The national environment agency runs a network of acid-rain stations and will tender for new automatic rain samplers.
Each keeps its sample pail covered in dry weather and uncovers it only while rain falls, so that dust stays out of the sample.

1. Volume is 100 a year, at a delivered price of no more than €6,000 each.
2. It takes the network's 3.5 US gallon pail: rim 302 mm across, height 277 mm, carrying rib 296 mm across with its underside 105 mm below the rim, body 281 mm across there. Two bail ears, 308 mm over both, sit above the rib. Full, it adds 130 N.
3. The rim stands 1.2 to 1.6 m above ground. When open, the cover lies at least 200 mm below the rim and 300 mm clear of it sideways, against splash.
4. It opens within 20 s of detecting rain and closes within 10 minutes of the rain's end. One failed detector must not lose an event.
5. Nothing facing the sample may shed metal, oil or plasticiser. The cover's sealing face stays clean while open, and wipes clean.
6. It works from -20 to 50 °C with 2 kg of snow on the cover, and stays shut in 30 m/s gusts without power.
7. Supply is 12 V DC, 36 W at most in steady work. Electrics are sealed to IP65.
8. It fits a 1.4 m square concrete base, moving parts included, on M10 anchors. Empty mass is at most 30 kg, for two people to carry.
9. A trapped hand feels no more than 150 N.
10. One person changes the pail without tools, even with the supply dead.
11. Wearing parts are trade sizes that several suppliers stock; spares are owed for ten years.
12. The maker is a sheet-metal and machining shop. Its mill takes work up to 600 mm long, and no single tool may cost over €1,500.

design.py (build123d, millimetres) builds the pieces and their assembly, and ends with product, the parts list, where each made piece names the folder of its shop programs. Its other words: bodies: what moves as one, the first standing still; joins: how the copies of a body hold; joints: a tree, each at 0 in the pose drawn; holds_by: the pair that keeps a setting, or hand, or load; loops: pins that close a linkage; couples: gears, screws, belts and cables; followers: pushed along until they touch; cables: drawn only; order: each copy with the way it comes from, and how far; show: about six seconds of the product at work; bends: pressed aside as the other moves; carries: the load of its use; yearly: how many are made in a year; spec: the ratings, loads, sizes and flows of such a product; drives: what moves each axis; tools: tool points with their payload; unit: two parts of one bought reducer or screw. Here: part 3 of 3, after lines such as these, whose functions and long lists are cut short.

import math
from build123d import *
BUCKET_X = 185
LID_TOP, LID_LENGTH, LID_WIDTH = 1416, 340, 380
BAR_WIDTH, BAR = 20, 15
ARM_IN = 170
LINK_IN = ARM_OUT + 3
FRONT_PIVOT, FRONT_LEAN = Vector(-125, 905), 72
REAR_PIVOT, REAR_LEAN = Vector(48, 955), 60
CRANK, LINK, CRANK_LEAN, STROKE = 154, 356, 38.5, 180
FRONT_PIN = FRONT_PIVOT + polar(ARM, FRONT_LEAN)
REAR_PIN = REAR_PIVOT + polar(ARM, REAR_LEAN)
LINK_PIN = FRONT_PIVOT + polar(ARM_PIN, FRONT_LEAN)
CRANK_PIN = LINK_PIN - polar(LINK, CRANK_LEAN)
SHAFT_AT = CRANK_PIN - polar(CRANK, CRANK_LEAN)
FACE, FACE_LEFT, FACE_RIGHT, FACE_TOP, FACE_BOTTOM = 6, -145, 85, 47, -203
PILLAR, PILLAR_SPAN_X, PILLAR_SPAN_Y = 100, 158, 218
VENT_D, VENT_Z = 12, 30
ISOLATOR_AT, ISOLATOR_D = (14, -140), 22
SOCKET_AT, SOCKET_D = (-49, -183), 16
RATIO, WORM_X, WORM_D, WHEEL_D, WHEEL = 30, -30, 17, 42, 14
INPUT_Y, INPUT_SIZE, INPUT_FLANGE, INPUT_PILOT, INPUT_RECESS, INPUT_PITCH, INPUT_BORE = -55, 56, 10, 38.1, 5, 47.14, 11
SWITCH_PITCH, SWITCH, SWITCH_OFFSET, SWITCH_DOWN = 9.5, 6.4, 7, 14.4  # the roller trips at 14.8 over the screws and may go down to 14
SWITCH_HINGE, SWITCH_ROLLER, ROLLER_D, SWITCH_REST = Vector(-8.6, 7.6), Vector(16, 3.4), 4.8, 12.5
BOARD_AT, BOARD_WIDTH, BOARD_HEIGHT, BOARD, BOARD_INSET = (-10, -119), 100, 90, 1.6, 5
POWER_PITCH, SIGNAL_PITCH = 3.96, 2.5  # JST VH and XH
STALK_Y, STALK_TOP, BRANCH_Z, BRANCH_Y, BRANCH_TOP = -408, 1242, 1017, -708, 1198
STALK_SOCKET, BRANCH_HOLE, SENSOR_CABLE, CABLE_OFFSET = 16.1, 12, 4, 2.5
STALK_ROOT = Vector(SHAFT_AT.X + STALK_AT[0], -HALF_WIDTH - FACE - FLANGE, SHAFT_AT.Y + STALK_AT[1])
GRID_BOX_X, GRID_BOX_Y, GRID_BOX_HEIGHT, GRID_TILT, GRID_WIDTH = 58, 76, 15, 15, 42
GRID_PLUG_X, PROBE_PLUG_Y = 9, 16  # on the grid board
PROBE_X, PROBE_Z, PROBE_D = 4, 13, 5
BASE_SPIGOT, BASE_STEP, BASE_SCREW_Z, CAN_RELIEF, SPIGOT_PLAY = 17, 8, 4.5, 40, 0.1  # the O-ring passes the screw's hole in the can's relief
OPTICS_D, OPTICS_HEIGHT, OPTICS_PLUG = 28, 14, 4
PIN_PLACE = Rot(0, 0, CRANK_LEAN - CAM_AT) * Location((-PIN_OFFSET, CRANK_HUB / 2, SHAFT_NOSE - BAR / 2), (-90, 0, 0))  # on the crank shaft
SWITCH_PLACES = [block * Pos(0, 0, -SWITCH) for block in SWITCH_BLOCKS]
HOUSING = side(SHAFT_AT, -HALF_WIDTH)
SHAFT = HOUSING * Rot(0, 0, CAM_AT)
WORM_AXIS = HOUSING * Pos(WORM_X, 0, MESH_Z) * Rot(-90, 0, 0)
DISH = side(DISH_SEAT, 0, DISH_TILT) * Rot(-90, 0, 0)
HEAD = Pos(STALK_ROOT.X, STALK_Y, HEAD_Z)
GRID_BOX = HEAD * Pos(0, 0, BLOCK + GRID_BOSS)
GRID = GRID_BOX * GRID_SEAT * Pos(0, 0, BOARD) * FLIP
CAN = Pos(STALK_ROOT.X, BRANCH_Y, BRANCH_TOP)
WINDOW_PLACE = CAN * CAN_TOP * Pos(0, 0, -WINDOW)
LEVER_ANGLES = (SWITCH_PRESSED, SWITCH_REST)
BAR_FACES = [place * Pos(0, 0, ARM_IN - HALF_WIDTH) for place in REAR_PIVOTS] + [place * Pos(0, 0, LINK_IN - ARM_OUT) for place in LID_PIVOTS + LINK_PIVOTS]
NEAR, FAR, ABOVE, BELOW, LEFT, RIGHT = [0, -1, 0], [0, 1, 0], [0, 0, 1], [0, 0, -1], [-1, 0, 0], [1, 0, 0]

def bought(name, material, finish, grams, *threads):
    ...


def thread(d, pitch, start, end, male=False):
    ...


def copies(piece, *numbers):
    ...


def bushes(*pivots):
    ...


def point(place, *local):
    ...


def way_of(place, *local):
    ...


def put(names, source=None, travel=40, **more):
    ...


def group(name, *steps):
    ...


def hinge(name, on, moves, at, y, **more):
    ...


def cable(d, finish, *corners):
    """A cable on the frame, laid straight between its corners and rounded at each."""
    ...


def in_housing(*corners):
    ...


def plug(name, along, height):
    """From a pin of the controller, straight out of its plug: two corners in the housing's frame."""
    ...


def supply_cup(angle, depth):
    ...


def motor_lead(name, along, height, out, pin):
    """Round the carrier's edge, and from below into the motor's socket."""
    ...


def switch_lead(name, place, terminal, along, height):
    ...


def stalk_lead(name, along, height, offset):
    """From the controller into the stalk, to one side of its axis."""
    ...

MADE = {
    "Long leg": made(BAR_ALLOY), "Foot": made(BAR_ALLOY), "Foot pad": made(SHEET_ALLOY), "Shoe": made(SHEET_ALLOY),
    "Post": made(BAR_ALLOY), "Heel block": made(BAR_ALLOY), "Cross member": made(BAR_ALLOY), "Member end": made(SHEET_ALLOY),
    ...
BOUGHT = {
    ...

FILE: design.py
    "Socket nut": bought("thin panel nut M16x1, hexagon 19, 2.5 thick, brass", "brass", "nickel", 2.6, thread(SOCKET_D, 1, (0, 0, 0), (0, 0, 2.5))),
    "Vent": bought("membrane vent plug M12x1.5, IP68", "PA6", "grey plastic", 2, thread(VENT_D, 1.5, (0, 0, 0), (0, 0, -8), male=True)),
    "Vent nut": bought("thin panel nut M12x1.5, hexagon 15, 2.8 thick, brass", "brass", "nickel", 2, thread(VENT_D, 1.5, (0, 0, 0), (0, 0, 2.8))),
    "Pillar, thread lock": bought("male-female hexagon standoff M5 x 100 + 6, 8 across flats, aluminium", "aluminium 6061-T6", "aluminium", 14.7,
                                  thread(5, 0.8, (0, 0, 0), (0, 0, -FACE), male=True), thread(5, 0.8, (0, 0, PILLAR), (0, 0, PILLAR - 12))),
    "Cable grommet": bought("slit multi-hole cable grommet 13 x 16 with collar, two holes of 4, EPDM", "rubber EPDM", "black rubber", 2.1),
    "Air thermistor": bought("NTC thermistor probe 10 k, sealed white cap", "PBT-GF30", "white plastic", 2),
    "Optical rain sensor": bought("total-reflection rain sensor module for panes, 12 V, with gel pad, self-regulating 2 W heater and 3-way socket, open-collector output",
                                  "PC", "black plastic", 12),
}

ARMS = {"near front arm": ("Front arm-1", [2]), "far front arm": ("Front arm-2", [3]),
        "near rear arm": ("Rear arm-1", [0, 4]), "far rear arm": ("Rear arm-2", [1, 5]), "link": ("Link-1", [6, 7])}  # each bar with its bushed pivots
ARM_Y = ARM_IN + BAR / 2
LEVERS = [point(HOUSING * place, SWITCH_HINGE.X, SWITCH_HINGE.Y, SWITCH / 2) for place in SWITCH_PLACES]
LEVER_TRAVEL = 10.5
DISH_AXIS = way_of(DISH, 0, 0, 1)
DISH_BACK = way_of(DISH, 0, 0, -1)


def bushed_bar(name, *more):
    bar, pivots = ARMS[name]
    return group(name, put(bar), *[put(bush, way_of(BAR_FACES[pivot], 0, 0, end), 15) for pivot in pivots
                                   for bush, end in zip(bushes(pivot), (-1, 1))], *more)


def washers_and_nuts(numbers, source):
    return [put(copies(piece, *numbers), source, 20) for piece in ("Wide washer", "Lock nut")]


def screwed(piece, numbers, first_nut, source, back):
    return [put(copies(piece, *numbers), source), *washers_and_nuts([first_nut + n - 1 for n in numbers], back)]


def housed_bush(n, source, back):
    return [group(f"housed bush {n}", put(f"Bush housing-{n}"), put(f"Shaft bush-{n}", source, 25)), put(f"@housed bush {n}", source),
            put(f"Housing nut, thread lock-{n}", back, 20)]


def limit_switch(n):
    screws = (2 * n - 1, 2 * n)
    return [group(f"switch {n}", put(f"Switch block-{n}"), put([f"Limit switch-{n}", f"Switch lever-{n}", f"Switch terminals-{n}"], FAR), put(copies("Switch screw", *screws), FAR)),
            put(f"@switch {n}", FAR), put(copies("Block screw, thread lock", *screws), FAR)]


def hung_front_arm(name, n, source, back):
    return [bushed_bar(name, put(f"Counterweight-{n}", back), put(f"Weight screw, thread lock-{n}", source)), put("@" + name, source),
            put(f"Wide washer-{22 + n}", source), put(f"Shaft screw, thread lock-{n}", source)]


def hung_rear_arm(name, n, source):
    return [put(f"Long sleeve-{n}", source), bushed_bar(name), put("@" + name, source),
            put(f"Wide washer-{18 + n}", source), put(f"Rear pivot screw, thread lock-{n}", source, 60)]


product = {
    "name": "Automatic rain sampler",
    "yearly": 100,
    "pieces": {**{name: {"folder": name.lower().replace(" ", "_"), **piece} for name, piece in MADE.items()}, **BOUGHT},
    "bodies": {
        "frame": ["Post-1"],
        "crank": ["Crank-1", "Crank shaft-1", "Release pin-1", "Key-1", "Reducer wheel-1", "Cam-1", "Cam screw, thread lock-1",
                  "Short sleeve-5", *copies("Wide washer", 21, 27), "Link screw, thread lock-1"],
        "worm": ["Reducer worm-1", "Motor shaft-1", "Coupling-1", "Input key-1", "Set screw, thread lock-1"],
        "link": ["Link-1", *bushes(6, 7)],
        "front arms": ["Front shaft-1", *bushes(2, 3), "Short sleeve-6", *copies("Wide washer", 22, 23, 24), "Link screw, thread lock-2",
                       *[name for piece in ("Front arm", "Shaft screw, thread lock", "Counterweight", "Weight screw, thread lock")
                         for name in copies(piece, 1, 2)]],
        "near rear arm": ["Rear arm-1", *bushes(0, 4)],
        "far rear arm": ["Rear arm-2", *bushes(1, 5)],
        "lid": ["Lid-1", "Pad backing-1", "Seal pad-1", "Pad cover-1",
                *[name for piece in ("Pad stud", "Pad spacer", "Pad washer", "Pad nut", "Short sleeve", "Lid screw") for name in copies(piece, 1, 2, 3, 4)],
                *[name for piece in ("Wide washer", "Lock nut") for name in copies(piece, 15, 16, 17, 18)]],
        "closed switch lever": ["Switch lever-1"],
        "open switch lever": ["Switch lever-2"],
        "isolator knob": ["Isolator knob-1"],
    },
    "joins": [
        # TIG fillet welds
        *[[a, b, "weld"] for a, b in (("Foot-1", "Long leg-1"), ("Foot pad-1", "Foot-1"), ("Shoe-1", "Long leg-1"), ("Post-1", "Shoe-1"),
                                      ("Heel block-1", "Post-1"), ("Heel block-1", "Shoe-1"), ("Cross member-1", "Post-1"),
                                      ("Member end-1", "Cross member-1"), ("Member end-2", "Cross member-1"),
                                      ("Back plate-1", "Cross leg-1"), ("Cheek-1", "Band-1"), ("Cheek-2", "Band-1"),
                                      ("Cover side-1", "Cover-1"), ("Cover side-2", "Cover-1"), ("Stalk flange-1", "Stalk-1"), ("Branch-1", "Stalk-1"))],
        *[[bush, bar, "press"] for bar, pivots in ARMS.values() for bush in bushes(*pivots)],
        *[[f"Shaft bush-{n}", f"Bush housing-{n}", "press"] for n in (1, 2)],
        *[[name, "Front shaft-1", "press"] for name in copies("Front arm", 1, 2)],
        # Studs, standoffs and the brace's nuts are clinched: the sheet flows into an undercut, which is drawn plain
        *[[name, "Lid-1", "press"] for name in copies("Pad stud", 1, 2, 3, 4)],
        *[[name, "Board carrier-1", "press"] for name in copies("Standoff", 1, 2, 3, 4)],
        *[[name, "Brace-1", "press"] for name in copies("Clinch nut", 1, 2)],
        ["Post plug-1", "Post-1", "press"], ["Shaft seal-1", "Seal carrier-1", "press"], ["Cable grommet-1", "Drive plate-1", "press"],
        # Flange sealant, which keeps rain out; four screws do the holding
        ["Seal carrier-1", "Drive plate-1", "glue"], ["Seal carrier-1", "Reducer-1", "glue"],
        ["Cover gasket-1", "Drive plate-1", "glue"], ["Sensor gasket-1", "Sensor plate-1", "glue"],  # self-adhesive
        ["Sensor plate-1", "Stalk-1", "glue"], ["Optical base-1", "Branch-1", "glue"],  # structural epoxy, which also seals and parts the two metals
        # bedded in neutral silicone
        ["Rain grid board-1", "Grid housing-1", "glue"], ["Air thermistor-1", "Grid housing-1", "glue"],
        ["Window-1", "Optical can-1", "glue"],
        ["Optical rain sensor-1", "Window-1", "glue"],  # by its adhesive gel pad
        ["Bucket-1", "Band-1", "rests"],
    ],
    "joints": [
        hinge("crank", "frame", "crank", SHAFT_AT, -ARM_Y, range=[0, STROKE]),
        {"name": "worm", "type": "hinge", "on": "frame", "moves": "worm", "at": point(WORM_AXIS, 0, 0, INPUT_Y + INPUT_RECESS), "axis": ABOVE},
        hinge("link", "crank", "link", CRANK_PIN, -LINK_IN - BAR / 2),
        hinge("front arms", "frame", "front arms", FRONT_PIVOT, 0),
        hinge("near rear arm", "frame", "near rear arm", REAR_PIVOT, -ARM_Y),
        hinge("far rear arm", "frame", "far rear arm", REAR_PIVOT, ARM_Y),
        hinge("lid", "front arms", "lid", FRONT_PIN, 0),
        *[{"name": name, "type": "hinge", "on": "frame", "moves": name, "at": at, "axis": FAR, "range": [angle - SWITCH_REST, angle - SWITCH_REST + LEVER_TRAVEL]}
          for name, at, angle in zip(("closed switch lever", "open switch lever"), LEVERS, LEVER_ANGLES)],
        {"name": "isolator", "type": "hinge", "on": "frame", "moves": "isolator knob", "at": point(HOUSING, *ISOLATOR_AT, FACE), "axis": NEAR,
         "range": [0, 90], "holds_by": ["Isolator-1", "Isolator knob-1"]},
    ],
    "loops": [{"between": [a, b], "at": [at.X, y, at.Y], "axis": NEAR} for a, b, at, y in (
        ("link", "front arms", LINK_PIN, -LINK_IN - BAR / 2), ("near rear arm", "lid", REAR_PIN, -ARM_Y), ("far rear arm", "lid", REAR_PIN, ARM_Y))],
    "couples": [{"follows": "worm", "drive": "crank", "ratio": RATIO, "between": ["Reducer worm-1", "Reducer wheel-1"], "unit": True}],
    "bends": [["Pad cover-1", "Bucket-1"], ["Pad cover-1", "Dish-1"]],
    "followers": [{"joint": "closed switch lever", "between": ["Switch lever-1", "Cam-1"], "toward": -1},
                  {"joint": "open switch lever", "between": ["Switch lever-2", "Cam-1"], "toward": -1}],
    # 1.5 N m x 30 x 45% through the worm, which locks itself. The bridge limits the current to what the processor sets from the encoder's count:
    # in the last 25 degrees before the bucket or the dish the lid creeps with 4 N m over its idle torque (65 N at the rim, 130 N at the arms' tails);
    # elsewhere a rise of 4 N m within 3 degrees counts as an obstacle. Either way the lid backs off. The full torque only lifts snow and breaks ice,
    # and tapers toward each dead centre so that the link carries 800 N at most. Without power, the release pin frees the crank and the lid swings by hand.
    "drives": [{"joint": "crank", "by": ["Motor gearhead-1", "Motor shaft-1"], "rated": 20, "peak": 28, "speed": 16}],
    "tools": [{"on": "Lid-1", "at": [BUCKET_X, 0, LID_TOP], "payload_kg": 2}],  # snow on the lid
    "carries": [{"on": ["Bucket-1"], "newtons": 130}],

    # Rails: 12 V, 4 A from the supply socket, through the isolator (which cuts everything) and fuse F1; 12 V, 1 A for the sensors through fuse F2;
    # 5 V, 60 mA from the board's regulator. A CR2032 cell keeps only the clock going.
    # Motor, 2 A, limited to 2.9 A at most: bridge Q3 to Q6 with driver U3, through both limit switches in series (each bridged by a diode), plug J2, red and black pair.
    # The two-way clamp D5 across that plug takes the winding's current when a limit switch opens.
    # Encoder, 5 V: plug J8, flat three-core lead. Limit switches: plugs J3 and J4, yellow and blue pairs. There is no brake or fan.
    # Rain grid, its 9.6 W heater (switch Q2, held at 50 C, off while the motor runs) and both thermistors: plug J5, six-core cable in the stalk.
    # Optical sensor with its heater, 12 V, 0.2 A: plug J6, three-core cable in the stalk and its branch. Serial line: U6, plug J7, to the supply socket.
    # Both sensor leads are ready made, with a JST GH plug at each end (8.8 x 4.2 and 5 x 4.2), which passes the 12 bores of tubes, tee and drive plate.
    # The plugs' housings, and the cores of the sensor and serial cables, are not drawn
    "cables": [
        cable(1.8, "red plastic", *in_housing(*supply_cup(270, 58), (ISOLATOR_AT[0] - 5, SOCKET_AT[1], -58), (ISOLATOR_AT[0] - 5, SOCKET_AT[1], -29),
                                              (ISOLATOR_AT[0] - 5, ISOLATOR_AT[1] - 3, -29))),
        cable(1.8, "red plastic", *in_housing(*plug("supply", 0, 92), (ISOLATOR_AT[0] + 5, -176, -92), (ISOLATOR_AT[0] + 5, -176, -29), (ISOLATOR_AT[0] + 5, ISOLATOR_AT[1] - 3, -29))),
        cable(1.8, "black plastic", *in_housing(*plug("supply", POWER_PITCH, 96), *supply_cup(126, 96)[::-1])),
        cable(3, "grey plastic", *in_housing(*plug("serial", SIGNAL_PITCH, 90), *supply_cup(198, 90)[::-1])),
        cable(1.8, "red plastic", *motor_lead("motor", 0, 92, -80, -5)),
        cable(1.8, "black plastic", *motor_lead("motor", POWER_PITCH, 92, -84, 5)),
        cable(1.2, "grey plastic", *motor_lead("encoder", 2, 88, -76, 0)),
        cable(1.5, "yellow plastic", *switch_lead("closed switch", SWITCH_PLACES[0], 0, 0, 88)),
        cable(1.5, "yellow plastic", *switch_lead("closed switch", SWITCH_PLACES[0], 2, SIGNAL_PITCH, 91)),
        cable(1.5, "blue plastic", *switch_lead("open switch", SWITCH_PLACES[1], 0, 0, 97)),
        cable(1.5, "blue plastic", *switch_lead("open switch", SWITCH_PLACES[1], 2, SIGNAL_PITCH, 94)),
        cable(SENSOR_CABLE, "grey plastic", *stalk_lead("grid", 0, 89, CABLE_OFFSET), point(HEAD, CABLE_OFFSET, 0, 0),
              point(GRID, GRID_PLUG_X, -CABLE_OFFSET, BOARD)),
        cable(SENSOR_CABLE, "black plastic", *stalk_lead("optical", 0, 95, -CABLE_OFFSET),
              *[(STALK_ROOT.X - CABLE_OFFSET, y, z) for y, z in ((STALK_Y, BRANCH_Z - 24), (STALK_Y, BRANCH_Z + 2), (STALK_Y - 28, BRANCH_Z + 2), (BRANCH_Y, BRANCH_Z + 2))],
              point(CAN, 0, 0, BASE_SPIGOT + 4), point(WINDOW_PLACE, 0, 0, -OPTICS_HEIGHT - OPTICS_PLUG)),
        cable(1.5, "white plastic", point(GRID_BOX, PROBE_X, 12 - GRID_BOX_Y / 2, PROBE_Z), point(GRID_BOX, PROBE_X, -PROBE_PLUG_Y, PROBE_Z),
              point(GRID, GRID_PLUG_X + PROBE_X, PROBE_PLUG_Y, BOARD)),
    ],
    # The sensor leads are drawn through the stalk on a cord before it is fitted; all leads are plugged before sensors and cover go on, and have no steps here
    "order": [
        group("stand", put("Long leg-1"), put("Foot-1", LEFT, 80), put("Foot pad-1", BELOW), put("Shoe-1", ABOVE), put("Post-1", ABOVE, 100), put("Heel block-1", ABOVE, 80),
              group("cross member", put("Cross member-1"), put("Member end-1", NEAR), put("Member end-2", FAR)), put("@cross member", RIGHT, 60)),
        put("@stand"),
        group("cross leg", put("Cross leg-1"), put("Back plate-1", LEFT)),
        put("@cross leg", RIGHT),
        put(copies("Shoe washer", 1, 2), LEFT), put(copies("Shoe bolt", 1, 2), LEFT), put(copies("Shoe washer", 3, 4), RIGHT), put(copies("Shoe nut", 1, 2), RIGHT),
        put("Post plug-1", ABOVE, 70),
        put("Near side plate-1", NEAR), *screwed("Frame screw", (1, 3), 1, NEAR, FAR),
        group("brace", put("Brace-1"), put(copies("Clinch nut", 1, 2), FAR, 15)),
        group("far side", put("Far side plate-1"), put("@brace", NEAR, 60), put(copies("Brace screw", 1, 2), FAR),
              put(copies("Wide washer", 25, 26), NEAR, 20), put(copies("Lock nut", 19, 20), NEAR, 20)),
        put("@far side", FAR, 340), *screwed("Frame screw", (2, 4), 1, FAR, NEAR),
        put("Dish bracket-1", DISH_AXIS, 160), *screwed("Dish screw", (1, 3), 9, NEAR, FAR), *screwed("Dish screw", (2, 4), 9, FAR, NEAR),
        put("Dish-1", DISH_AXIS), *screwed("Dish screw", (5, 6), 9, DISH_AXIS, DISH_BACK),
        group("bucket holder", put("Band-1"), put("Cheek-1", NEAR), put("Cheek-2", FAR)),
        put(copies("Cheek spacer", 1, 2), ABOVE, 160), put("@bucket holder", ABOVE, 180),
        *screwed("Frame screw", (5, 7), 1, NEAR, FAR), *screwed("Frame screw", (6, 8), 1, FAR, NEAR),
        group("motor", put(["Motor gearhead-1", "Motor-1", "Motor shaft-1"]), put("Coupling-1", ABOVE), put("Set screw, thread lock-1", RIGHT, 25), put("Input key-1", RIGHT, 15),
              put("Motor plate-1", ABOVE, 60), put(copies("Motor screw, thread lock", 1, 2, 3, 4), ABOVE)),
        group("shaft", put("Crank shaft-1"), put("Key-1", way_of(SHAFT, 1, 0, 0), 15)),
        group("seal", put("Seal carrier-1"), put("Shaft seal-1", NEAR)),
        group("drive plate", put("Drive plate-1"), put("Cover gasket-1", FAR),
              put(["Isolator-1", "Isolator knob-1"], NEAR, 50), put("Isolator nut-1", FAR), put("Supply socket-1", NEAR), put("Socket nut-1", FAR),
              put(copies("Pillar, thread lock", 1, 2, 3, 4), FAR)),
        group("controller", put("Board carrier-1"), put(copies("Standoff", 1, 2, 3, 4), NEAR), put("Controller board-1", FAR), put(copies("Small screw", 1, 2, 3, 4), FAR)),
        group("stalk", put("Stalk-1"), put("Stalk flange-1", FAR), put("Branch-1", NEAR)),
        group("grid", put("Grid housing-1"), put("Air thermistor-1", NEAR), put("Rain grid board-1", ABOVE)),
        group("pane", put("Window-1"), put("Optical rain sensor-1", way_of(WINDOW_PLACE, 0, 0, -1))),
        group("optical head", put("Optical can-1"), put("@pane", way_of(WINDOW_PLACE, 0, 0, 1))),
        group("drive", put(["Reducer-1", "Reducer worm-1", "Reducer wheel-1"]), put("@motor", BELOW), put(copies("Motor plate screw, thread lock", 1, 2, 3, 4), BELOW, 130),
              put("@shaft", NEAR, 100), put("@seal", NEAR), put("@drive plate", NEAR, 160), put(copies("Reducer screw, thread lock", 1, 2, 3, 4), NEAR),
              put("@controller", FAR, 60), put(copies("Stop screw, thread lock", 1, 2), FAR),
              put("Cam-1", FAR), put("Wide washer-27", FAR), put("Cam screw, thread lock-1", FAR), *limit_switch(1), *limit_switch(2),
              put("Cable grommet-1", NEAR), put("Stalk O-ring-1", NEAR), put("@stalk", NEAR), put(copies("Flange screw, thread lock", 1, 2, 3, 4), NEAR),
              put("Sensor plate-1", ABOVE), put("Optical base-1", ABOVE), put("Sensor gasket-1", ABOVE), put("@grid", ABOVE), put(copies("Grid screw", 1, 2), BELOW),
              put("Can O-ring-1", ABOVE), put("@optical head", ABOVE), put("Small screw-5", FAR),
              group("cover", put("Cover-1"), put("Cover side-1", LEFT), put("Cover side-2", RIGHT), put("Vent-1", BELOW), put("Vent nut-1", ABOVE, 20)),
              put("@cover", FAR, 120), put(copies("Sealing washer", 1, 2, 3, 4), FAR), put(copies("Cover screw", 1, 2, 3, 4), FAR)),
        put("@drive", NEAR, 130), put(copies("Drive screw", 1, 2, 3, 4), NEAR), put(copies("Drive nut", 1, 2, 3, 4), FAR, 20),
        put(copies("Clinch nut screw, thread lock", 1, 2), NEAR),
        put("Crank-1", NEAR), put("Release pin-1", way_of(SHAFT * PIN_PLACE, 0, 0, 1), 50),
        *housed_bush(1, NEAR, FAR), *housed_bush(2, FAR, NEAR),
        put("Front shaft-1", NEAR, 400), *hung_front_arm("near front arm", 1, NEAR, FAR), *hung_front_arm("far front arm", 2, FAR, NEAR),
        *hung_rear_arm("near rear arm", 1, NEAR), *hung_rear_arm("far rear arm", 2, FAR),
        put(copies("Short sleeve", 5, 6), NEAR), bushed_bar("link"), put("@link", NEAR),
        put(copies("Wide washer", 21, 22), NEAR), put(copies("Link screw, thread lock", 1, 2), NEAR),
        put("Bucket-1", ABOVE, 300),
        put(copies("Short sleeve", 1, 3), NEAR), put(copies("Short sleeve", 2, 4), FAR),
        group("lid", put("Lid-1"), put(copies("Pad stud", 1, 2, 3, 4), ABOVE), put(copies("Pad spacer", 1, 2, 3, 4), BELOW),
              put("Pad backing-1", BELOW), put("Seal pad-1", BELOW), put("Pad cover-1", BELOW),
              put(copies("Pad washer", 1, 2, 3, 4), BELOW), put(copies("Pad nut", 1, 2, 3, 4), BELOW)),
        put("@lid", ABOVE, 60),
        put(copies("Lid screw", 1, 3), NEAR), put(copies("Lid screw", 2, 4), FAR),
        *[put(f"{piece}-{15 + n}", path=[[0, 15 * (-1) ** n, 0], [0, 0, -40], [-120 if n < 2 else 120, 0, 0]])
          for n in range(4) for piece in ("Wide washer", "Lock nut")],
    ],
    # Rain: the lid parks on the dish. Dry again: it returns. To change the bucket, the lid is parked by a wet finger on the grid and held there by the isolator.
    "show": [{"move": {"crank": STROKE}, "seconds": 3}, {"move": {"crank": STROKE}, "seconds": 0.6}, {"move": {"crank": 0}, "seconds": 3}],
    "spec": {
        "grams": 25000,
        "ip": 65,  # the drive housing and the sensors
        "use": "outdoor",  # anchored to the ground against wind
        "volts": 12, "watts": 36, "celsius": [-20, 50],
    },
}
